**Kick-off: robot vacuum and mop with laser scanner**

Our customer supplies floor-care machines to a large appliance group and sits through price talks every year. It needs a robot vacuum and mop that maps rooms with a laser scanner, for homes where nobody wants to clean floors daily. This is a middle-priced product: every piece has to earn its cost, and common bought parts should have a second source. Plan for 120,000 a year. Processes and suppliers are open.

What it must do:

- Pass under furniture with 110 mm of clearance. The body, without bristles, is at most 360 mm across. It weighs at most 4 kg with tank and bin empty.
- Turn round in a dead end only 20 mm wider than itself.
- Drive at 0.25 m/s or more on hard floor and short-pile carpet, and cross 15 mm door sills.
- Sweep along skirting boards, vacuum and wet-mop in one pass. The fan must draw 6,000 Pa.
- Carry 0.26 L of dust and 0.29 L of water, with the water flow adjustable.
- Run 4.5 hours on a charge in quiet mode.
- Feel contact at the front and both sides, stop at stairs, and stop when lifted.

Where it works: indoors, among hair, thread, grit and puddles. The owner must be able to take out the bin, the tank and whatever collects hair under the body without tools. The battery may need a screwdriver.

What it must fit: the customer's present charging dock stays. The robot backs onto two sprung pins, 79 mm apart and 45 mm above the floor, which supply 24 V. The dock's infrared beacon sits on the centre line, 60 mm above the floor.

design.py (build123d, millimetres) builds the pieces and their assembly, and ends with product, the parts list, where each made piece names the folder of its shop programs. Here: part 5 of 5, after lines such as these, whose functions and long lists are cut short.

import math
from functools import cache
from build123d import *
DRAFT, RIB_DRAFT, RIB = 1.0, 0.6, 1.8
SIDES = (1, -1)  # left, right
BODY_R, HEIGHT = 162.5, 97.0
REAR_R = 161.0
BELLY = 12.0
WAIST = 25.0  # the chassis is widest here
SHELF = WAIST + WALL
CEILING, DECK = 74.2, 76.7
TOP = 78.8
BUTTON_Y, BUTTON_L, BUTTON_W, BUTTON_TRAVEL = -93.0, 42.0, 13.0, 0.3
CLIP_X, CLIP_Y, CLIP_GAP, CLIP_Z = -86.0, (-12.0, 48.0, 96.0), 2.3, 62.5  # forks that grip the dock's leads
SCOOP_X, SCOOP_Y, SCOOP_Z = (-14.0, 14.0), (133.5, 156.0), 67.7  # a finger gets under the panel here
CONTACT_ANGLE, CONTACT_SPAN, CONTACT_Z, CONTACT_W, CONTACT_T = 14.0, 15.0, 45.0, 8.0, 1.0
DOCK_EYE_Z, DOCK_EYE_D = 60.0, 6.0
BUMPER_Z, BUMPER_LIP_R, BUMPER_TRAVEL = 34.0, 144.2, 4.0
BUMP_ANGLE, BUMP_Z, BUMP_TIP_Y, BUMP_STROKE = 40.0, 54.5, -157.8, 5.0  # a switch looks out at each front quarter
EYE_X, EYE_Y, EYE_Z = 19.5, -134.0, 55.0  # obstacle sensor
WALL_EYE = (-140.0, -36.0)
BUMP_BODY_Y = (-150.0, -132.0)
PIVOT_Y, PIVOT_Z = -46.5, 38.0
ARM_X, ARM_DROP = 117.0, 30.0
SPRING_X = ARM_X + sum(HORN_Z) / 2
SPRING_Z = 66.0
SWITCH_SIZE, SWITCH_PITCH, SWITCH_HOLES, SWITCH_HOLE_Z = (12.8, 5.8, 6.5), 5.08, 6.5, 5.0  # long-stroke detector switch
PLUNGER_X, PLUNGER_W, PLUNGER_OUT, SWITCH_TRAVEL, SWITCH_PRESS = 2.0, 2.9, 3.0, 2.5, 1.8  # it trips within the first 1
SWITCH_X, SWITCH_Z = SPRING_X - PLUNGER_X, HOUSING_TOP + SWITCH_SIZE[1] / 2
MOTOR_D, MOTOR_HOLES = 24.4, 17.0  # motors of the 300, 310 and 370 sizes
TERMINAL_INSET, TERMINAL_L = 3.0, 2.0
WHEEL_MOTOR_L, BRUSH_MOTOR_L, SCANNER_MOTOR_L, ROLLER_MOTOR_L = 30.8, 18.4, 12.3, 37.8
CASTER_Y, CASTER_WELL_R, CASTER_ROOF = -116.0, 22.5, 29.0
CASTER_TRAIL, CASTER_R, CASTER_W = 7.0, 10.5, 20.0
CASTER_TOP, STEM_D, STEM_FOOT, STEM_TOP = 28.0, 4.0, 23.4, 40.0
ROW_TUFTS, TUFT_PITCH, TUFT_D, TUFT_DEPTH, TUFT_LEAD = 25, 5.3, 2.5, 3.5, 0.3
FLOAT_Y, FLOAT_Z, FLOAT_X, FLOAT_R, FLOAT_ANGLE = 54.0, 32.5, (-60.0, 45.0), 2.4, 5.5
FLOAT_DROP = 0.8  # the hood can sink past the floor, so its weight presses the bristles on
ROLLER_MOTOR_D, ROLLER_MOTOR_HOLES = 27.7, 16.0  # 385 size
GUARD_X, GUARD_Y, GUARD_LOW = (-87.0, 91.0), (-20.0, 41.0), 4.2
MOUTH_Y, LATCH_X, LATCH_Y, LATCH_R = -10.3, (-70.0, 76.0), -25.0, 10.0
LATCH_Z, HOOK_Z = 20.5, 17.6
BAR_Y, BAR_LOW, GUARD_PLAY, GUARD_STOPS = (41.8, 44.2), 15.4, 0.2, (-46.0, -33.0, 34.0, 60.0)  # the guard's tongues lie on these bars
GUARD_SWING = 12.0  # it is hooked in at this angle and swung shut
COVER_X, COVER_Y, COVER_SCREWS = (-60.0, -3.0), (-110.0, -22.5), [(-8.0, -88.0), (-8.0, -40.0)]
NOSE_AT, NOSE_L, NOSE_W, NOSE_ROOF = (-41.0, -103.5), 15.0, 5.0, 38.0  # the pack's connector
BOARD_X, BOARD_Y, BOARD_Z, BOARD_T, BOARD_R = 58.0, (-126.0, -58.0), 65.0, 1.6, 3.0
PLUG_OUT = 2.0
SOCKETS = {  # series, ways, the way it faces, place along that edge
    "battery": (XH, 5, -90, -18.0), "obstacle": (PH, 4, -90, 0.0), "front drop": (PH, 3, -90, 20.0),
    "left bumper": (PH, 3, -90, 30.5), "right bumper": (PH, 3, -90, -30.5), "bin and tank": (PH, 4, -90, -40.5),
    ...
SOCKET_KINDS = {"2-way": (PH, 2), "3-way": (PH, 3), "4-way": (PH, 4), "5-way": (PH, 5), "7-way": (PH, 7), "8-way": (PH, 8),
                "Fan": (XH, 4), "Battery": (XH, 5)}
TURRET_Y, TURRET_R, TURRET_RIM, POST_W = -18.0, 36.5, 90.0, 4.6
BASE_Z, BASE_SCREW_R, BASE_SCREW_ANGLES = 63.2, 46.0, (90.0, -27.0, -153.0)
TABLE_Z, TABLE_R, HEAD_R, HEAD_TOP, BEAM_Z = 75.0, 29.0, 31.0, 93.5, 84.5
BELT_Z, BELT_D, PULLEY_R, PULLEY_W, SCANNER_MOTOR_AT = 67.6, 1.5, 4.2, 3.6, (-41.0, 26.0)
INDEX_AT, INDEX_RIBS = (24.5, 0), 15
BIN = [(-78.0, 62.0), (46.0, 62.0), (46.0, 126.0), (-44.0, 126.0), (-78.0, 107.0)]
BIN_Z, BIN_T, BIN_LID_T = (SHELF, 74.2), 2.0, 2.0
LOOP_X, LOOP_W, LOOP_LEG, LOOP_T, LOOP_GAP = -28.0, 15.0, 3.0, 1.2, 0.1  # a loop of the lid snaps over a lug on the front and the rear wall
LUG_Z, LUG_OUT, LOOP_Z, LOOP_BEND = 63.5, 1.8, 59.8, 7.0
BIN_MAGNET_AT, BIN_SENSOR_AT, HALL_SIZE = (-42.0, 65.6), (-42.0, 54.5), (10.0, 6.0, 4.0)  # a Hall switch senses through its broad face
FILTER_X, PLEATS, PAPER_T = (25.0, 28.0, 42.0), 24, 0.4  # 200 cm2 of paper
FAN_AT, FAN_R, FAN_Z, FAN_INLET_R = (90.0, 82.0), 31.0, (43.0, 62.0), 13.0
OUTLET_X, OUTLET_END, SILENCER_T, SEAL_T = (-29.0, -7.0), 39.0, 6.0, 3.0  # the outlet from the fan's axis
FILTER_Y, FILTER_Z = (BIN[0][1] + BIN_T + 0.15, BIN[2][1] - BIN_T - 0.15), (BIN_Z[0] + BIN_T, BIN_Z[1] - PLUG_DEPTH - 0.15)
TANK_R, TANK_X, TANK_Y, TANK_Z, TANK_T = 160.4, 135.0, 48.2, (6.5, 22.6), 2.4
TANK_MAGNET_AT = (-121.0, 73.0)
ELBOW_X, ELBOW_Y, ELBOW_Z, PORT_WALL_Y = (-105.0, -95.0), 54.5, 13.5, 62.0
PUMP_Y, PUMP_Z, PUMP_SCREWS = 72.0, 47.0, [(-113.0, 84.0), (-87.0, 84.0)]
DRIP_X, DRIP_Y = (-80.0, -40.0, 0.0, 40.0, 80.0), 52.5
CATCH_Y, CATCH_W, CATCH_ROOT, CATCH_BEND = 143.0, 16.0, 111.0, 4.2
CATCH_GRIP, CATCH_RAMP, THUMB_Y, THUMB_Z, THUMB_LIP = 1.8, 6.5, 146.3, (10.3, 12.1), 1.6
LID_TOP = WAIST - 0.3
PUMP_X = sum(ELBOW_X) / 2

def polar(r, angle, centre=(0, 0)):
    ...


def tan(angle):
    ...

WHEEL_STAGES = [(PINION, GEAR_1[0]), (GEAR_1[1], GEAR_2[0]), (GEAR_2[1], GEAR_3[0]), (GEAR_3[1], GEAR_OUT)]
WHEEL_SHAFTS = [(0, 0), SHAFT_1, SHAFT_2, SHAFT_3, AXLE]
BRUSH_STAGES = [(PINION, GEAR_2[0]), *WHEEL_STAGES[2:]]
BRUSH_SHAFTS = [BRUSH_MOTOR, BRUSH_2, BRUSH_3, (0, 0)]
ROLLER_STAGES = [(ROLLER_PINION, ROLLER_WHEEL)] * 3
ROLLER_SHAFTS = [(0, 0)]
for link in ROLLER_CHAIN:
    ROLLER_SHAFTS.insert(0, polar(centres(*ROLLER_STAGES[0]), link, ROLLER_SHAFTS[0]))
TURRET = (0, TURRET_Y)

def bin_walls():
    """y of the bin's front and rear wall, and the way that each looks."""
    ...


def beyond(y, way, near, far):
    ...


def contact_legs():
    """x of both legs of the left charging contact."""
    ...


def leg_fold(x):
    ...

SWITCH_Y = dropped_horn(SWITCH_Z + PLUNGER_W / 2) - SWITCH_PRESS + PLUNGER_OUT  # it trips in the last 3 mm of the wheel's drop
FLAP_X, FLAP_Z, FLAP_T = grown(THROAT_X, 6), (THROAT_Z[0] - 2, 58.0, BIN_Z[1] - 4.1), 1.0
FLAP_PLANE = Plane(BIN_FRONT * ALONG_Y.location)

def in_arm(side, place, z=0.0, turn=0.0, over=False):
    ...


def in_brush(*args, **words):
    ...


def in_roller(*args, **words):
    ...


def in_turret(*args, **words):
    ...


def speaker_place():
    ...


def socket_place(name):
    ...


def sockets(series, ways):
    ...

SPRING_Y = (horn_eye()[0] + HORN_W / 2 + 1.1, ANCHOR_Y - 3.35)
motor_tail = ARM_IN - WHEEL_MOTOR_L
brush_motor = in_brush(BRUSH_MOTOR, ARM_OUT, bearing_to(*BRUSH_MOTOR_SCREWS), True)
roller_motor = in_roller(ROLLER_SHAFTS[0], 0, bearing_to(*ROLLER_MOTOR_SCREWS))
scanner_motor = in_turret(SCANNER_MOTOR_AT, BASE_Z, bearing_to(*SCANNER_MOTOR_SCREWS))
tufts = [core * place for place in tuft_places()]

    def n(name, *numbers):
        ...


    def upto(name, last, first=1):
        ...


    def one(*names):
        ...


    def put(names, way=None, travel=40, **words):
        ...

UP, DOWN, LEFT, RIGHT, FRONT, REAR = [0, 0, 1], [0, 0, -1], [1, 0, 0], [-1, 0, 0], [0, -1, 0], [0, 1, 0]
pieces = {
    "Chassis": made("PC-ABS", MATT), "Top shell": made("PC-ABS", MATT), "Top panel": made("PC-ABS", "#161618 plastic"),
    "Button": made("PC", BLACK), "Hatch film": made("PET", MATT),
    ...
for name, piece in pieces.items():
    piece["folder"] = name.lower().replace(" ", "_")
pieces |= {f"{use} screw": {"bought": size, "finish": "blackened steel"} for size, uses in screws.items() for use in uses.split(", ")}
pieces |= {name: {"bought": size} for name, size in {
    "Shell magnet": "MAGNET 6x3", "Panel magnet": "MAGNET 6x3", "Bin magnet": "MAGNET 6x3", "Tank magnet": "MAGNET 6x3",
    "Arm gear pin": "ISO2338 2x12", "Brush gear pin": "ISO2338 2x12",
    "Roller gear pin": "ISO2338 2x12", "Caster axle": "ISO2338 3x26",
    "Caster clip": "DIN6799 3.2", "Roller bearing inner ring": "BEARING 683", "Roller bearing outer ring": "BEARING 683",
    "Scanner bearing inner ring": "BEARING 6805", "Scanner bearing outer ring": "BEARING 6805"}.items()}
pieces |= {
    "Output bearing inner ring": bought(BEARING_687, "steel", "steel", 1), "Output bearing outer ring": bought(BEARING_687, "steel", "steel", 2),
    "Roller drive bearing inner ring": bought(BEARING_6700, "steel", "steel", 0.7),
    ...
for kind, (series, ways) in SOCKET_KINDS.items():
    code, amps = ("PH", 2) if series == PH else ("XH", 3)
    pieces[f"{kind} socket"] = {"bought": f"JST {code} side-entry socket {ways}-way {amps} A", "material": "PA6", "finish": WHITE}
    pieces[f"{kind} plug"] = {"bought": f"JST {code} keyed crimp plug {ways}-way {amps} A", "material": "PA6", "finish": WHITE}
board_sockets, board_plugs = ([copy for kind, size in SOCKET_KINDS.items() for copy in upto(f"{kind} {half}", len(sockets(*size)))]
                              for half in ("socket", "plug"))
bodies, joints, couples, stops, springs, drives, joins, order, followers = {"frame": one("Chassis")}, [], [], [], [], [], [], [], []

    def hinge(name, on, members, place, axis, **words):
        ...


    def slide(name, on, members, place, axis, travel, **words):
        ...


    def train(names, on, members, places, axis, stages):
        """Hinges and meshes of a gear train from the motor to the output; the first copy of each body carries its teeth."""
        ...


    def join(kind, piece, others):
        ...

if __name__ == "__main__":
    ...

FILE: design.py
    # Wheel modules
    for k, (s, side) in enumerate(zip(SIDES, ("left", "right")), 1):
        c = lambda *names: [f"{name}-{k}" for name in names]
        case, cover, housing = one(*(f"{side.title()} {name}" for name in ("arm case", "arm cover", "wheel housing")))
        pins, cover_screws = (upto(name, 3 * k, 3 * k - 2) for name in ("Arm gear pin", "Arm screw"))
        motor_screws = n("Wheel motor screw", 2 * k - 1, 2 * k)
        out, inward = [s, 0, 0], [-s, 0, 0]
        hinge(f"{side} arm", "frame", [case, cover, *pins, *cover_screws, *motor_screws,
                                       *c("Wheel motor", "Wheel encoder", "Output bearing outer ring")], (s * ARM_X, PIVOT_Y, PIVOT_Z), LEFT,
              range=[-ARM_DROP, 0], lifted=True)
        train([f"{side} {name}" for name in ("motor", "first gear", "second gear", "third gear", "wheel")], f"{side} arm",
              [c("Motor pinion", "Wheel motor rotor", "Encoder magnet"), c("First gear"), c("Second gear"), c("Third gear"),
               c("Output gear", "Output bearing inner ring", "Wheel hub", "Tyre", "Wheel screw")],
              [in_arm(s, p) for p in WHEEL_SHAFTS], LEFT, WHEEL_STAGES)
        stops += [{"joint": f"{side} arm", "at": angle, "between": [case, housing]} for angle in (-ARM_DROP, 0)]
        springs.append({"copy": f"Wheel spring-{k}", "from": [f"{side} arm", [s * SPRING_X, SPRING_Y[0], SPRING_Z]],
                        "to": ["frame", [s * SPRING_X, SPRING_Y[1], SPRING_Z]]})
        slide(f"{side} drop switch", "frame", c("Wheel drop switch plunger"), (s * SPRING_X, SWITCH_Y, SWITCH_Z), REAR, SWITCH_TRAVEL)
        followers.append({"joint": f"{side} drop switch", "between": [*c("Wheel drop switch plunger"), case], "toward": -1})
        drives.append({"joint": f"{side} wheel", "by": c("Wheel motor", "Wheel motor rotor"), "rated": 0.14, "peak": 0.7, "speed": 510})
        join("press", case, pins + c("Output bearing outer ring"))
        join("press", f"Wheel motor rotor-{k}", c("Motor pinion"))
        join("glue", f"Wheel motor rotor-{k}", c("Encoder magnet"))
        join("solder", f"Wheel motor-{k}", c("Wheel encoder"))
        join("press", f"Output gear-{k}", c("Output bearing inner ring"))
        join("press", f"Wheel hub-{k}", c("Tyre"))
        join("press", housing, c("Wheel drop switch"))
        order += [
            {"group": f"{side} wheel", "steps": [put(c("Wheel hub")), put(c("Tyre"), inward, 20)]},
            {"group": f"{side} arm", "steps": [
                put([case]), put(c("Output bearing inner ring", "Output bearing outer ring"), out, 30),
                put(c("Wheel motor", "Wheel motor rotor"), inward), put(motor_screws, out, 20),
                put(c("Motor pinion"), out, 15), put(pins, out, 15), put(c("First gear", "Third gear"), out, 15), put(c("Second gear"), out, 15),
                put(c("Output gear"), out, 30),
                put([cover], out, 10), put(cover_screws, out, 15), put(c("Wheel encoder"), inward, 15), put(c("Encoder magnet"), inward, 15),
                put([f"@{side} wheel"], inward, 60), put(c("Wheel screw"), inward, 30)]},
            {"group": f"{side} housing", "steps": [put([housing]), put(c("Wheel drop switch", "Wheel drop switch plunger"), UP, 25)]}]

    # Caster
    hinge("caster", "frame", one("Caster holder", "Caster stem", "Caster axle", "Caster clip"), (0, CASTER_Y, CASTER_TOP), UP)
    hinge("caster roller", "caster", one("Caster roller"), (0, CASTER_Y + CASTER_TRAIL, CASTER_R), LEFT)
    join("press", "Caster holder-1", one("Caster stem", "Caster axle"))
    join("snap", "Caster stem-1", one("Caster clip"))
    order.append({"group": "caster",
                  "steps": [put(one("Caster holder")), put(one("Caster stem"), DOWN), put(one("Caster roller"), DOWN, 25),
                            put(one("Caster axle"), LEFT)]})

    # Side brush
    train(["brush motor", "brush second gear", "brush third gear", "side brush"], "frame",
          [["Motor pinion-3", "Brush motor rotor-1"], ["Second gear-3"], ["Third gear-3"],
           ["Output gear-3", "Output bearing inner ring-3", *one("Side brush hub", "Side brush screw"), *upto("Side brush arm", 3),
            *upto("Bristle tuft", 3)]],
          [in_brush(p) for p in BRUSH_SHAFTS], UP, BRUSH_STAGES)
    drives.append({"joint": "side brush", "by": one("Brush motor", "Brush motor rotor"), "rated": 0.025, "peak": 0.1, "speed": 1020})
    join("press", "Brush gear case-1", [*upto("Brush gear pin", 2), "Output bearing outer ring-3"])
    join("press", "Brush motor rotor-1", ["Motor pinion-3"])
    join("press", "Output gear-3", ["Output bearing inner ring-3"])
    join("press", "Side brush hub-1", upto("Side brush arm", 3))
    joins += [[f"Side brush arm-{k}", f"Bristle tuft-{k}", "overmould"] for k in (1, 2, 3)]
    order += [
        {"group": "brush gears", "steps": [put(one("Brush gear case")), put(["Output bearing inner ring-3", "Output bearing outer ring-3"], UP, 20),
                                           put(upto("Brush gear pin", 2), UP, 15),
                                           put(["Third gear-3"], UP, 15), put(["Second gear-3"], UP, 15), put(["Output gear-3"], UP, 30)]},
        {"group": "brush motor", "steps": [put(one("Brush gear lid")), put(one("Brush motor", "Brush motor rotor"), UP, 15),
                                           put(upto("Brush motor screw", 2), DOWN, 10), put(["Motor pinion-3"], DOWN, 10)]},
        *({"group": f"brush arm {k}", "steps": [put([f"Bristle tuft-{k}"]), put([f"Side brush arm-{k}"], in_place="poured")]} for k in (1, 2, 3)),
        {"group": "side brush", "steps": [put(one("Side brush hub")), *(put([f"@brush arm {k}"], UP, 25) for k in (1, 2, 3))]}]

    # Main roller in its floating hood
    hinge("roller hood", "frame", [*one("Roller hood", "Roller gear case", "Roller gear lid", "Roller motor", "Roller bearing outer ring",
                                        "Roller drive bearing outer ring", "Roller bearing cup", "Roller guard", "Guard lip", "Lip bar", "Bellows"),
                                   *upto("Roller case screw", 2), *upto("Roller lid screw", 3), *upto("Roller motor screw", 2),
                                   *upto("Roller gear pin", 2), *upto("Lip screw", 4)], (0, FLOAT_Y, FLOAT_Z), RIGHT,
          range=[-FLOAT_DROP, FLOAT_ANGLE], holds_by="load")
    train(["roller motor", "roller first gear", "roller second gear", "roller"], "roller hood",
          [one("Roller pinion", "Roller motor rotor"), ["Roller gear-1"], ["Roller gear-2"],
           [*one("Roller socket gear", "Roller core", "Roller drive cap", "Roller idle cap", "Roller stub axle", "Roller bearing inner ring",
                 "Roller drive bearing inner ring"), *upto("Roller tuft", len(tufts))]],
          [in_roller(p) for p in ROLLER_SHAFTS], LEFT, ROLLER_STAGES)
    stops += [{"joint": "roller hood", "at": -FLOAT_DROP, "between": one("Roller hood", "Chassis")},
              {"joint": "roller hood", "at": FLOAT_ANGLE, "between": one("Roller gear case", "Top shell")}]
    drives.append({"joint": "roller", "by": one("Roller motor", "Roller motor rotor"), "rated": 0.05, "peak": 0.2, "speed": 6600})
    join("press", "Roller gear case-1", [*upto("Roller gear pin", 2), "Roller drive bearing outer ring-1"])
    join("press", "Roller socket gear-1", one("Roller drive bearing inner ring"))
    join("press", "Roller motor rotor-1", one("Roller pinion"))
    join("glue", "Roller core-1", one("Roller drive cap", "Roller idle cap"))
    join("press", "Roller core-1", upto("Roller tuft", len(tufts)))
    join("press", "Roller stub axle-1", one("Roller idle cap", "Roller bearing inner ring"))
    join("press", "Roller bearing cup-1", one("Roller bearing outer ring"))
    join("snap", "Roller hood-1", one("Roller guard"))
    join("press", "Roller hood-1", one("Bellows"))
    tufting = [put(upto("Roller tuft", k + ROW_TUFTS, k + 1), list(Plane(tufts[k]).z_dir), 6) for k in range(0, len(tufts), ROW_TUFTS)]
    order += [
        {"group": "roller drive", "steps": [
            put(one("Roller gear case")), put(one("Roller motor", "Roller motor rotor"), RIGHT, 15), put(upto("Roller motor screw", 2), LEFT, 20),
            put(one("Roller pinion"), LEFT, 10), put(upto("Roller gear pin", 2), LEFT, 15),
            put(one("Roller drive bearing inner ring", "Roller drive bearing outer ring"), LEFT, 15)]},
        {"group": "roller hood", "steps": [
            put(one("Roller hood")), put(["@roller drive"], LEFT, 45), put(upto("Roller case screw", 2), LEFT, 20),
            put(one("Roller socket gear"), LEFT, 15), put(["Roller gear-2"], LEFT, 15), put(["Roller gear-1"], LEFT, 15),
            put(one("Roller gear lid"), LEFT, 10), put(upto("Roller lid screw", 3), LEFT, 10), put(one("Bellows"), REAR, 10)]},
        {"group": "stub axle", "steps": [put(one("Roller stub axle")), put(one("Roller bearing inner ring", "Roller bearing outer ring"), LEFT, 15)]},
        {"group": "roller", "steps": [put(one("Roller core")), *tufting, put(one("Roller drive cap"), LEFT, 15),
                                      put(one("Roller idle cap"), RIGHT, 15), put(["@stub axle"], RIGHT, 15),
                                      put(one("Roller bearing cup"), RIGHT, 10)]},
        {"group": "guard", "steps": [put(one("Roller guard")), put(one("Guard lip"), DOWN, 10), put(one("Lip bar"), DOWN, 10),
                                     put(upto("Lip screw", 4), DOWN, 15)]}]

    # Scanner and top shell
    hinge("scanner", "frame", [*one("Turntable", "Scanner bearing outer ring", "Laser ranger", "Scanner head"), *upto("Ranger screw", 2),
                               *upto("Head screw", 3)], (*TURRET, TABLE_Z), UP)
    hinge("scanner motor", "frame", one("Scanner pulley", "Scanner motor rotor"), in_turret(SCANNER_MOTOR_AT, BELT_Z).position, UP)
    couples.append({"follows": "scanner motor", "drive": "scanner", "between": one("Scanner pulley", "Turntable"), "belt": "Scanner belt-1"})
    drives.append({"joint": "scanner", "by": one("Scanner motor", "Scanner motor rotor"), "rated": 0.003, "peak": 0.012, "speed": 1800})
    slide("button", "frame", one("Button", "Button switch stem"), (0, BUTTON_Y, TOP), DOWN, BUTTON_TRAVEL,
          holds_by=one("Button switch stem", "Button switch"))
    stops.append({"joint": "button", "at": BUTTON_TRAVEL, "between": one("Button switch stem", "Button switch")})
    join("press", "Button switch stem-1", one("Button"))
    join("glue", "Scanner base-1", one("Scanner bearing inner ring", "Scanner power coil", "Scanner encoder"))
    join("glue", "Turntable-1", one("Scanner bearing outer ring"))
    join("press", "Scanner motor rotor-1", one("Scanner pulley"))
    join("glue", "Top shell-1", [*upto("Shell magnet", 4), *upto("Hatch film", 2), "Dock sensor-1"])
    join("stake", "Top shell-1", upto("Charging contact", 2))
    join("glue", "Top panel-1", upto("Panel magnet", 4))
    slide("top panel", "frame", [*one("Top panel"), *upto("Panel magnet", 4)], (0, 0, DECK), UP, 120, loose=True,
          holds_by=one("Panel magnet", "Shell magnet"))
    order += [
        {"group": "scanner", "steps": [
            put(one("Scanner base")), put(one("Scanner power coil"), UP, 15), put(one("Scanner encoder"), DOWN, 10),
            put(one("Scanner motor", "Scanner motor rotor"), DOWN, 10), put(upto("Scanner motor screw", 2), UP, 10),
            put(one("Scanner pulley"), UP, 10), put(one("Scanner bearing inner ring", "Scanner bearing outer ring"), UP, 10),
            put(one("Turntable"), UP, 15), put(one("Scanner belt"), in_place="wound"),
            put(one("Laser ranger"), UP, 25), put(upto("Ranger screw", 2), UP, 20), put(one("Scanner head"), UP, 30),
            put(upto("Head screw", 3), UP, 15)]},
        {"group": "top shell", "steps": [
            put(one("Top shell")), put(upto("Shell magnet", 4), UP, 15), put(upto("Charging contact", 2), REAR, 15),
            put(one("Dock sensor"), FRONT, 10),
            put(one("Turret cap"), UP, 15), put(upto("Cap screw", 3), DOWN, 50), put(["@scanner"], DOWN, 70),
            put(upto("Scanner screw", 3), DOWN, 50)]},
        {"group": "panel", "steps": [put(one("Top panel")), put(upto("Panel magnet", 4), DOWN, 10)]}]

    slide("bumper", "frame", [*one("Bumper", "Bumper window", "Bumper strip"), *upto("Strip screw", 6)], (0, -BODY_R, EYE_Z), REAR, BUMPER_TRAVEL)
    stops += [{"joint": "bumper", "at": travel, "between": one("Bumper", "Top shell")} for travel in (0, BUMPER_TRAVEL)]
    for k, s in enumerate(SIDES, 1):
        slide(f"bumper switch {k}", "frame", [f"Bumper switch plunger-{k}"], (*polar(-BUMP_BODY_Y[0], s * BUMP_ANGLE - 90), BUMP_Z),
              [*polar(1, s * BUMP_ANGLE + 90), 0], BUMP_STROKE)
        followers.append({"joint": f"bumper switch {k}", "between": [f"Bumper switch plunger-{k}", "Bumper-1"], "toward": -1})
    join("glue", "Bumper-1", one("Bumper window"))
    order.append({"group": "bumper", "steps": [put(one("Bumper")), put(one("Bumper window"), FRONT, 165)]})

    # Air and water
    hinge("fan", "frame", one("Fan impeller"), (*FAN_AT, FAN_Z[0]), UP)
    drives.append({"joint": "fan", "by": one("Fan", "Fan impeller"), "rated": 0.0066, "peak": 0.012, "speed": 228000})
    slide("dust bin", "frame", one("Dust bin", "Inlet flap", "Bin magnet"), (*BIN[0], SHELF), UP, 55, loose=True,
          after={"top panel": 120})
    unlatched = {"top panel": 120, "dust bin": 55, "front loop": LOOP_BEND, "rear loop": LOOP_BEND}
    slide("bin lid", "dust bin", one("Bin lid", "Lid seal"), (*BIN[0], BIN_Z[1]), UP, 58, loose=True, after=unlatched,
          holds_by=one("Bin lid", "Dust bin"))
    for name, members in (("filter", one("Filter seal", "Filter")), ("prefilter", one("Foam prefilter"))):
        slide(name, "dust bin", members, (FILTER_X[1], FILTER_Y[0], FILTER_Z[0]), UP, 44, loose=True, after=unlatched | {"bin lid": 58},
              holds_by=[members[0], "Dust bin-1"])
    slide("tank", "frame", [*one("Water tank", "Tank lid", "Tank magnet", "Fill plug", "Mop plate", "Hook strip", "Loop strip", "Mop pad", "Pad binding"),
                            *(copy for name in ("Port valve", "Hook patch", "Loop patch") for copy in upto(name, 2)), *upto("Mop plate screw", 4)],
          (0, TANK_Y, TANK_Z[1]), REAR, 120, comes_out=True, after={"tank catch": CATCH_BEND}, holds_by=one("Tank lid", "Chassis"))
    flap_root = FLAP_PLANE.from_local_coords((0, FLAP_Z[1] - 2, -FLAP_T))
    limbs = [{"name": "tank catch", "of": "Tank lid-1",
              "box": [[-CATCH_W / 2 - 1, CATCH_ROOT + 1, THUMB_Z[0] - 1], [CATCH_W / 2 + 1, TANK_R + 1, SHELF]],
              "at": [0, CATCH_ROOT + 1, (TANK_Z[1] + LID_TOP) / 2], "axis": RIGHT, "range": [0, CATCH_BEND]},
             {"name": "inlet flap", "of": "Inlet flap-1", "box": [[FLAP_X[0], BIN[0][1], FLAP_Z[0] - 1], [FLAP_X[1], BIN[0][1] + 5, flap_root.Z]],
              "at": list(flap_root), "axis": LEFT, "range": [0, 45]}]
    for name, (y, way) in zip(("front loop", "rear loop"), bin_walls()):
        ys = beyond(y, way, 0, 4)
        limbs.append({"name": name, "of": "Bin lid-1", "box": [[LOOP_X - LOOP_W, ys[0], LOOP_Z - 1], [LOOP_X + LOOP_W, ys[1], BIN_Z[1] - 0.1]],
                      "at": [LOOP_X, y + way * (LOOP_GAP + LOOP_T / 2), BIN_Z[1] - 0.1], "axis": [way, 0, 0], "range": [0, LOOP_BEND],
                      "after": {"top panel": 120, "dust bin": 55}})
    join("glue", "Fan duct-1", one("Duct seal", "Port seal", "Fan seal"))
    join("glue", "Fan-1", one("Exhaust foam"))
    join("press", "Fan-1", one("Fan jacket"))
    join("glue", "Bin lid-1", one("Lid seal"))
    join("glue", "Dust bin-1", one("Bin magnet"))
    join("glue", "Tank lid-1", one("Tank magnet"))
    join("glue", "Filter-1", one("Filter seal"))
    join("clamp", "Dust bin-1", one("Inlet flap"))  # the rubber yields in the grooves, not the jaws
    join("press", "Chassis-1", upto("Water elbow", 2))
    join("snap", "Chassis-1", one("Battery receptacle"))
    join("glue", "Chassis-1", [*one("Rating label", "Speaker"), *upto("Drop window", 3), *upto("Hall switch", 2)])
    join("solder", "Main board-1", one("Button switch") + board_sockets)
    joins += [[plug, socket, "press"] for plug, socket in zip(board_plugs, board_sockets)]  # the plugs' own friction locks
    join("press", "Water pump-1", upto("Water hose", 2))
    join("weld", "Water tank-1", one("Tank lid"))
    join("press", "Water tank-1", upto("Port valve", 2))
    join("press", "Tank lid-1", one("Fill plug"))
    join("glue", "Mop plate-1", [*upto("Hook patch", 2), "Hook strip-1"])
    join("sew", "Mop pad-1", [*upto("Loop patch", 2), *one("Loop strip", "Pad binding")])
    joins += [[f"Water hose-{k}", f"Water elbow-{k}", "press"] for k in (1, 2)]
    joins += [[f"Drop sensor-{k}", f"Drop window-{k}", "glue"] for k in (1, 2, 3)]
    order += [
        {"group": "duct", "steps": [put(one("Fan duct")), put(one("Duct seal"), DOWN, 10), put(one("Port seal"), RIGHT, 10),
                                    put(one("Fan seal"), UP, 30)]},
        {"group": "fan", "steps": [put(one("Fan", "Fan impeller")), put(one("Exhaust foam"), REAR, 10)]},
        {"group": "board", "steps": [put(one("Main board")), put(one("Button switch", "Button switch stem"), UP, 10), put(board_sockets, UP, 10),
                                     put(one("Button"), UP, 10)]},
        {"group": "filter", "steps": [put(one("Filter")), put(one("Filter seal"), in_place="wound")]},
        {"group": "bin lid", "steps": [put(one("Bin lid")), put(one("Lid seal"), in_place="wound")]},
        {"group": "bin", "steps": [put(one("Dust bin")), put(one("Bin magnet"), DOWN, 10), put(one("Inlet flap"), [0, -tan(DRAFT), 1], 45), put(["@filter"], UP, 45),
                                   put(one("Foam prefilter"), UP, 45), put(["@bin lid"], UP, 15)]},
        {"group": "tank", "steps": [
            put(one("Water tank")), put(upto("Port valve", 2), FRONT, 25), put(one("Tank lid"), UP, 10), put(one("Fill plug", "Tank magnet"), UP, 10),
            put(one("Mop plate"), DOWN, 10), put(upto("Mop plate screw", 4), DOWN, 15), put(one("Hook strip", "Loop strip"), DOWN, 5),
            put(["Hook patch-1", "Loop patch-1"], DOWN, 5), put(["Hook patch-2", "Loop patch-2"], DOWN, 5), put(one("Mop pad"), DOWN, 5),
            put(one("Pad binding"), DOWN, 5)]}]

    facings = [SOCKETS[name][2] for size in SOCKET_KINDS.values() for name in sockets(*size)]
    plugging = [put([plug for plug, f in zip(board_plugs, facings) if f == facing], way, 6)
                for facing, way in ((0, LEFT), (180, RIGHT), (-90, FRONT))]
    shell_plugs = [plug for plug, facing in zip(board_plugs, facings) if facing == 90]  # they go in through the deck's hatches
    order += [
        put(one("Chassis")), put(one("Rating label"), DOWN, 5), put(upto("Drop window", 3), UP, 55), put(upto("Drop sensor", 3), UP, 55),
        put(one("Speaker"), UP, 55), put(upto("Hall switch", 2), UP, 45), put(one("Battery receptacle"), DOWN, 40),
        put(["@caster"], DOWN, 35), put(one("Caster clip"), REAR, 8), put(upto("Water elbow", 2), DOWN, 30), put(one("Water pump"), UP, 30),
        put(upto("Pump screw", 2), UP, 35), put(upto("Water hose", 2), in_place="threaded"),
        *(put([f"@{side} {group}"], UP, 70) for side in ("left", "right") for group in ("arm", "housing")), put(upto("Housing screw", 6), UP, 45),
        put(upto("Spring anchor screw", 2), UP, 20), put(upto("Wheel spring", 2), UP, 15),
        put(["@brush gears"], UP, 60), put(["@brush motor"], UP), put(upto("Brush case screw", 3), UP, 55), put(["@roller hood"], UP, 65),
        put(["@duct"], UP, 50), put(["@fan"], UP), put(upto("Fan screw", 3), UP, 45), put(one("Fan jacket"), UP, 30),
        put(one("Bumper leaf spring"), UP), put(one("Leaf screw"), UP),
        *(put(n("Bumper switch", k) + n("Bumper switch plunger", k), UP) for k in (1, 2)), put(one("Obstacle sensor", "Wall sensor"), UP),
        put(upto("Sensor screw", 5), UP),
        put(["@board"], UP, 15), put(upto("Board screw", 4), UP, 15), *plugging, put(["@top shell"], UP, 55), put(upto("Shell screw", 8), DOWN, 70),
        put(shell_plugs, path=[[0, 5.2, 0], [0, 0, 15]]), put(upto("Hatch film", 2), UP, 5),
        put(["@bumper"], path=[[0, 0, 7], [0, -1, 0], [0, 0, 60]]), put(one("Bumper strip"), DOWN, 35), put(upto("Strip screw", 6), DOWN, 40),
        put(["@roller"], path=[[-4.6, 0, 0], [0, 0, -45]]),
        put(["@guard"], turn={"at": [0, BAR_Y[0], HOOK_Z + 0.1], "axis": LEFT, "angle": GUARD_SWING}, path=[[0, -2.8, -0.5], [0, 0, -30]]), put(one("Battery"), DOWN, 60),
        put(one("Battery cover"), turn={"at": [COVER_X[0], 0, BELLY], "axis": REAR, "angle": 20}, path=[[1.8, 0, -0.7], [0, 0, -15]]),
        put(upto("Battery cover screw", 2), DOWN, 25),
        put(["@side brush"], DOWN, 25), put(one("Side brush screw"), DOWN, 25), put(["@bin"], UP, 70), put(["@panel"], UP, 30),
        put(["@tank"], REAR, 120)]

    def lead(socket, pin, d, colour, out, *corners, body="frame"):
        """A cable from a plug on the board, so far straight out and then round the corners; its end is on the body."""
        series = SOCKETS[socket][0]
        start = [(socket_place(socket) * Pos(PLUG_OUT + reach, pin * series[0], series[3] / 2)).position for reach in (0, out)]
        points = [*start]
        for corner in corners:  # None keeps a coordinate of the point before
            points.append(Vector(*(old if new is None else new for old, new in zip(points[-1], corner))))
        runs = [b - a for a, b in zip(points, points[1:])]
        turns = [0, *(tan(a.get_angle(b) / 2) for a, b in zip(runs, runs[1:])), 0]
        room = [run.length / (a + b) for run, a, b in zip(runs, turns, turns[1:])]
        legs = [0, *(turn * min(6 * d, a, b) for turn, a, b in zip(turns[1:], room, room[1:])), 0]
        through = []
        for point, run, a, b in zip(points, runs, legs, legs[1:]):
            way, ends = run.normalized(), (a, run.length - b)
            through += [["frame", [round(v, 2) for v in point + way * s], [round(v, 3) for v in way]] for s in ends[ends[1] - ends[0] < 0.5:]]
        through[-1][0] = body
        return {"d": d, "finish": f"{colour} plastic", "through": through}

    def terminals(motor, d, length):
        return [(motor * Pos(0, s * (d / 2 - TERMINAL_INSET), -length - TERMINAL_L / 2)).position for s in SIDES]

    # Rails: VBAT 14.4 V (12 to 16.8) 6 A from the pack through a slow 5 A fuse; VMOT, the same behind the drive switch Q1 and Q2, which the processor
    #   opens on the button, a wheel drop, a cliff or a missing bin; CHG 24 V 1.2 A from the dock; +5V 2 A from a step-down converter, which draws on
    #   the dock if it is there and on the pack if not; +3V3 0.8 A from a regulator.
    # On and off: the button or the dock starts the converter, and the processor holds it on or lets it go; off, the pack gives 30 uA.
    # Charging contacts: an LT3652HV charges at 1.2 A to 16.6 V by itself, wakes a flat pack at 0.18 A, and reads the pack's thermistor.
    # Roller and side brush motors: low-side MOSFETs with flywheel diodes on VMOT, each with a shunt that senses a jam; 2-way leads.
    # Wheel motors: full bridges on VMOT, each with a current limit set where the wheel gets 0.7 N m, at least 0.95 A.
    # Fan: its own driver on VMOT, 2.5 A, with PWM and speed lines. Pump and scanner motor: low-side MOSFETs on +5V.
    # Ranger: +5V only while the drives are on, and a serial line, both through the coil. Speaker: a class-D amplifier on +5V.
    # Scanner encoder, obstacle (I2C), wall, drop and dock sensors, bumper switches: processor inputs. Hall switches of bin and tank: an I2C port.
    # All 3-way sockets have one pin-out (+3V3, ground, signal), so that swapped leads do no harm; a bumper switch leaves the first way empty.
    # The scanner (8 ways) and the dock (5 ways) have sockets that no other plug fits.
    WIRE, HEAVY, LOOM = 1.2, 1.5, 2.4  # single cores, and sheathed leads of three to five
    FAN_LEAD = 3.2  # two cores of AWG 22 for the supply and two of AWG 28, in one sheath
    poles = ((-0.5, "red"), (0.5, "black"))
    encoder_x, encoder_z, terminal_y = ARM_X + motor_tail - 7.7, PIVOT_Z + 8.2, SWITCH_Y + SWITCH_SIZE[2] + 1.3
    cables = [
        *(lead("battery", pin, HEAVY, colour, 9.5, (-22.5 + 1.5 * pin, None, z + 5), (None, -123.5, z), (NOSE_AT[0] + 2.5 * pin, NOSE_AT[1], None),
               (None, None, NOSE_ROOF + 6))
          for pin, colour in enumerate(("red", "red", "white", "black", "black"), -2) for z in [53 - 1.8 * pin]),
        *(lead("obstacle", k - 1.5, WIRE, colour, 7, (None, None, EYE_Z + 6)) for k, colour in enumerate(("red", "black", "blue", "yellow"))),
        lead("front drop", 0, LOOM, "grey", 12.5, (None, -141.5, 48), (8, -143.3, 36), (None, None, WAIST)),
        lead("fan", 0, FAN_LEAD, "black", 3, (112, -80, 63), (136, -48, 64), (None, 50, None), (128, FAN_AT[1], FAN_Z[1] + 6.5),
             (FAN_AT[0] + 12, None, None)),
        lead("wall", 0, LOOM, "grey", 16, (-112, -82, 66), (-135.5, -56, 60), (None, WALL_EYE[1], 58), (WALL_EYE[0] - 3.2, None, None)),
        lead("scanner", 0.5, LOOM, "grey", 7.2, (None, None, 58), (8, -40, None), (*TURRET, None), (None, None, BASE_Z + 2)),
        lead("scanner", -2.5, LOOM, "grey", 7.2, (None, None, 56), (INDEX_AT[0], -32, None), (None, TURRET_Y, None), (None, None, BASE_Z - 1)),
        lead("dock", 0, LOOM, "grey", 7, (CLIP_X, -28, 64.8), (None, 110, None), (-50, 136, DOCK_EYE_Z), (0, None, None), (None, REAR_R - 9.3, None)),
        lead("dock", 2, WIRE, "black", 5, (CLIP_X, -30, 66.8), (None, 113, None), (-contact_legs()[1] - 0.5, 128, CONTACT_Z),
             (None, leg_fold(contact_legs()[1]) - 1.7, None)),
        lead("dock", -2, WIRE, "red", 9, (CLIP_X, -26, 68.2), (None, 111, None), (-48, 134, 54), (contact_legs()[0] + 0.5, None, CONTACT_Z),
             (None, leg_fold(contact_legs()[0]) - 1.7, None)),
        lead("bin and tank", 1, LOOM, "grey", 8, (None, None, 54), (None, -118, None), (-63.5, -101, None), (None, -60, 58), (-72, -32, None),
             (None, 30, 52), (BIN_SENSOR_AT[0], 42, 46), (None, BIN_SENSOR_AT[1], None), (None, None, SHELF + HALL_SIZE[1])),
        lead("bin and tank", -1, LOOM, "grey", 8, (-40.5, None, 51), (None, -117, None), (-63.5, -101, None), (None, -64, 54), (-78, -32, 58),
             (None, 50, 56), (-100, 62, 60), (*TANK_MAGNET_AT, 56), (None, None, SHELF + HALL_SIZE[2]))]
    for s, side in zip(SIDES, ("left", "right")):
        cables += [
            lead(f"{side} wheel", s, LOOM, "black", 8, (None, None, 53), (s * 66.5, PIVOT_Y - 14, encoder_z - 3), (None, PIVOT_Y, encoder_z),
                 (s * encoder_x, None, None), body=f"{side} arm"),
            lead(f"{side} wheel", -3 * s, WIRE, "red", 22, (s * 90, -78.5, 66), (s * 106, -60, 62), (None, terminal_y, SWITCH_Z),
                 (s * (SWITCH_X - SWITCH_PITCH - 0.25), None, None)),
            lead(f"{side} wheel", -2 * s, WIRE, "black", 22, (s * 89, -76, 66), (s * 103.5, -60, 63), (None, terminal_y, SWITCH_Z + 2.4),
                 (s * (SWITCH_X - SWITCH_PITCH + 1), None, None), (s * (SWITCH_X - 0.25), None, SWITCH_Z + 0.2)),
            lead(f"{side} drop", 0, LOOM, "grey", 12, (s * 86, -86, 62), (s * 123.6, -74.8, 54), (None, None, WAIST)),
            *(lead(f"{side} bumper", pin, WIRE, colour, 6, (None, None, 63), (s * 52, -102.5 + 3 * pin, None), (s * 78, -101.5 + 3 * pin, None),
                   (*polar(135.5 + 5 * pin, s * BUMP_ANGLE - 90), None), (None, None, BUMP_Z + 3.5)) for pin, colour in enumerate(("black", "red")))]
    for k, (pin, colour) in enumerate(poles):
        roller = terminals(roller_motor, ROLLER_MOTOR_D, ROLLER_MOTOR_L)[k]
        brush, scanner = terminals(brush_motor, MOTOR_D, BRUSH_MOTOR_L)[k], terminals(scanner_motor, MOTOR_D, SCANNER_MOTOR_L)[k]
        cables += [
            lead("roller", pin, WIRE, colour, 5, (None, None, 52), (28 + 2 * k, -36, None), (None, roller.Y, roller.Z), (roller.X - 1, None, None),
                 body="roller hood"),
            lead("side brush", pin, WIRE, colour, -BOARD_X - PLUG_OUT - brush.X, (*brush,)),
            lead("scanner", 3 + pin, WIRE, colour, 4, (None, None, 52 + 2 * k), (-14 + 4 * k, -22, None), (scanner.X, -10, scanner.Z),
                 (None, scanner.Y, None)),
            lead("pump", pin, WIRE, colour, 9 + 4 * k, (-85 - 3 * k, -30, 60), (None, 116.5 - 2.5 * k, PUMP_Z), (PUMP_X + 8 * pin, None, None),
                 (None, PUMP_Y + 36, None)),
            lead("speaker", pin, WIRE, colour, 7, (116, -83, 68.8 - 1.5 * k), (136, -48, None), (None, 52, None), (64, 60, None),
                 (None, 135.5, None), (40, None, None), (24, None, SCOOP_Z - 3.5 - 1.5 * k), (-45, None, None),
                 (*(speaker_place() * Pos(4 - 8 * k, 8.5, -8)).position,),
                 (*(speaker_place() * Pos(4 - 8 * k, 8.5, -1.2)).position,))]

    product = {
        "name": "Robot vacuum and mop with laser scanner",
        "yearly": 120000,
        "pieces": pieces, "bodies": bodies, "joins": joins, "joints": joints, "couples": couples, "stops": stops, "followers": followers,
        "springs": springs, "drives": drives, "cables": cables, "order": order,
        "tools": [{"on": "Water tank-1", "at": [0, 100, sum(TANK_Z) / 2], "payload_kg": 0.29},
                  {"on": "Dust bin-1", "at": [-22, 94, sum(BIN_Z) / 2], "payload_kg": 0.1}],
        "limbs": limbs, "bends": [one("Bumper leaf spring", "Bumper"), one("Bellows", "Dust bin")],
        "rolls": {"along": FRONT, "wheels": [["left wheel", "Tyre-1"], ["right wheel", "Tyre-2"], ["caster roller", "Caster roller-1"]]},
        "show": [{"move": {"button": BUTTON_TRAVEL}, "seconds": 0.3}, {"move": {"button": 0, "scanner": 360}, "seconds": 0.7},
                 {"move": {"roll": 350, "scanner": 2160, "side brush": 1080, "roller": 2160, "fan": 7200}, "seconds": 3, "steady": True},
                 {"move": {"bumper": BUMPER_TRAVEL, "roller hood": FLOAT_ANGLE, "scanner": 2520}, "seconds": 0.6},
                 {"move": {"roll": 150, "bumper": 0, "roller hood": 0, "caster": 180, "scanner": 3240, "side brush": 1620}, "seconds": 1.5}],
        # 50 W is the draw at full suction; the 4.5 hours hold for the quiet mode, at 16 W
        "spec": {"grams": 3300, "size": [2 * BODY_R, None, HEIGHT], "volts": 14.4, "watts": 50, "run_hours": 4.5, "flows": [
            {"of": "air", "bar": 0.06, "in": [0, MOUTH_Y + 3, GUARD_LOW + 3],
             "out": [FAN_AT[0] + sum(OUTLET_X) / 2, FAN_AT[1] + OUTLET_END - 2, sum(FAN_Z) / 2], "open": {"inlet flap": 45}},
            {"of": "water", "bar": 0.1, "in": [ELBOW_X[0], PORT_WALL_Y + 15, ELBOW_Z], "out": [DRIP_X[0], DRIP_Y, TANK_Z[0] + 1]}]},
    }
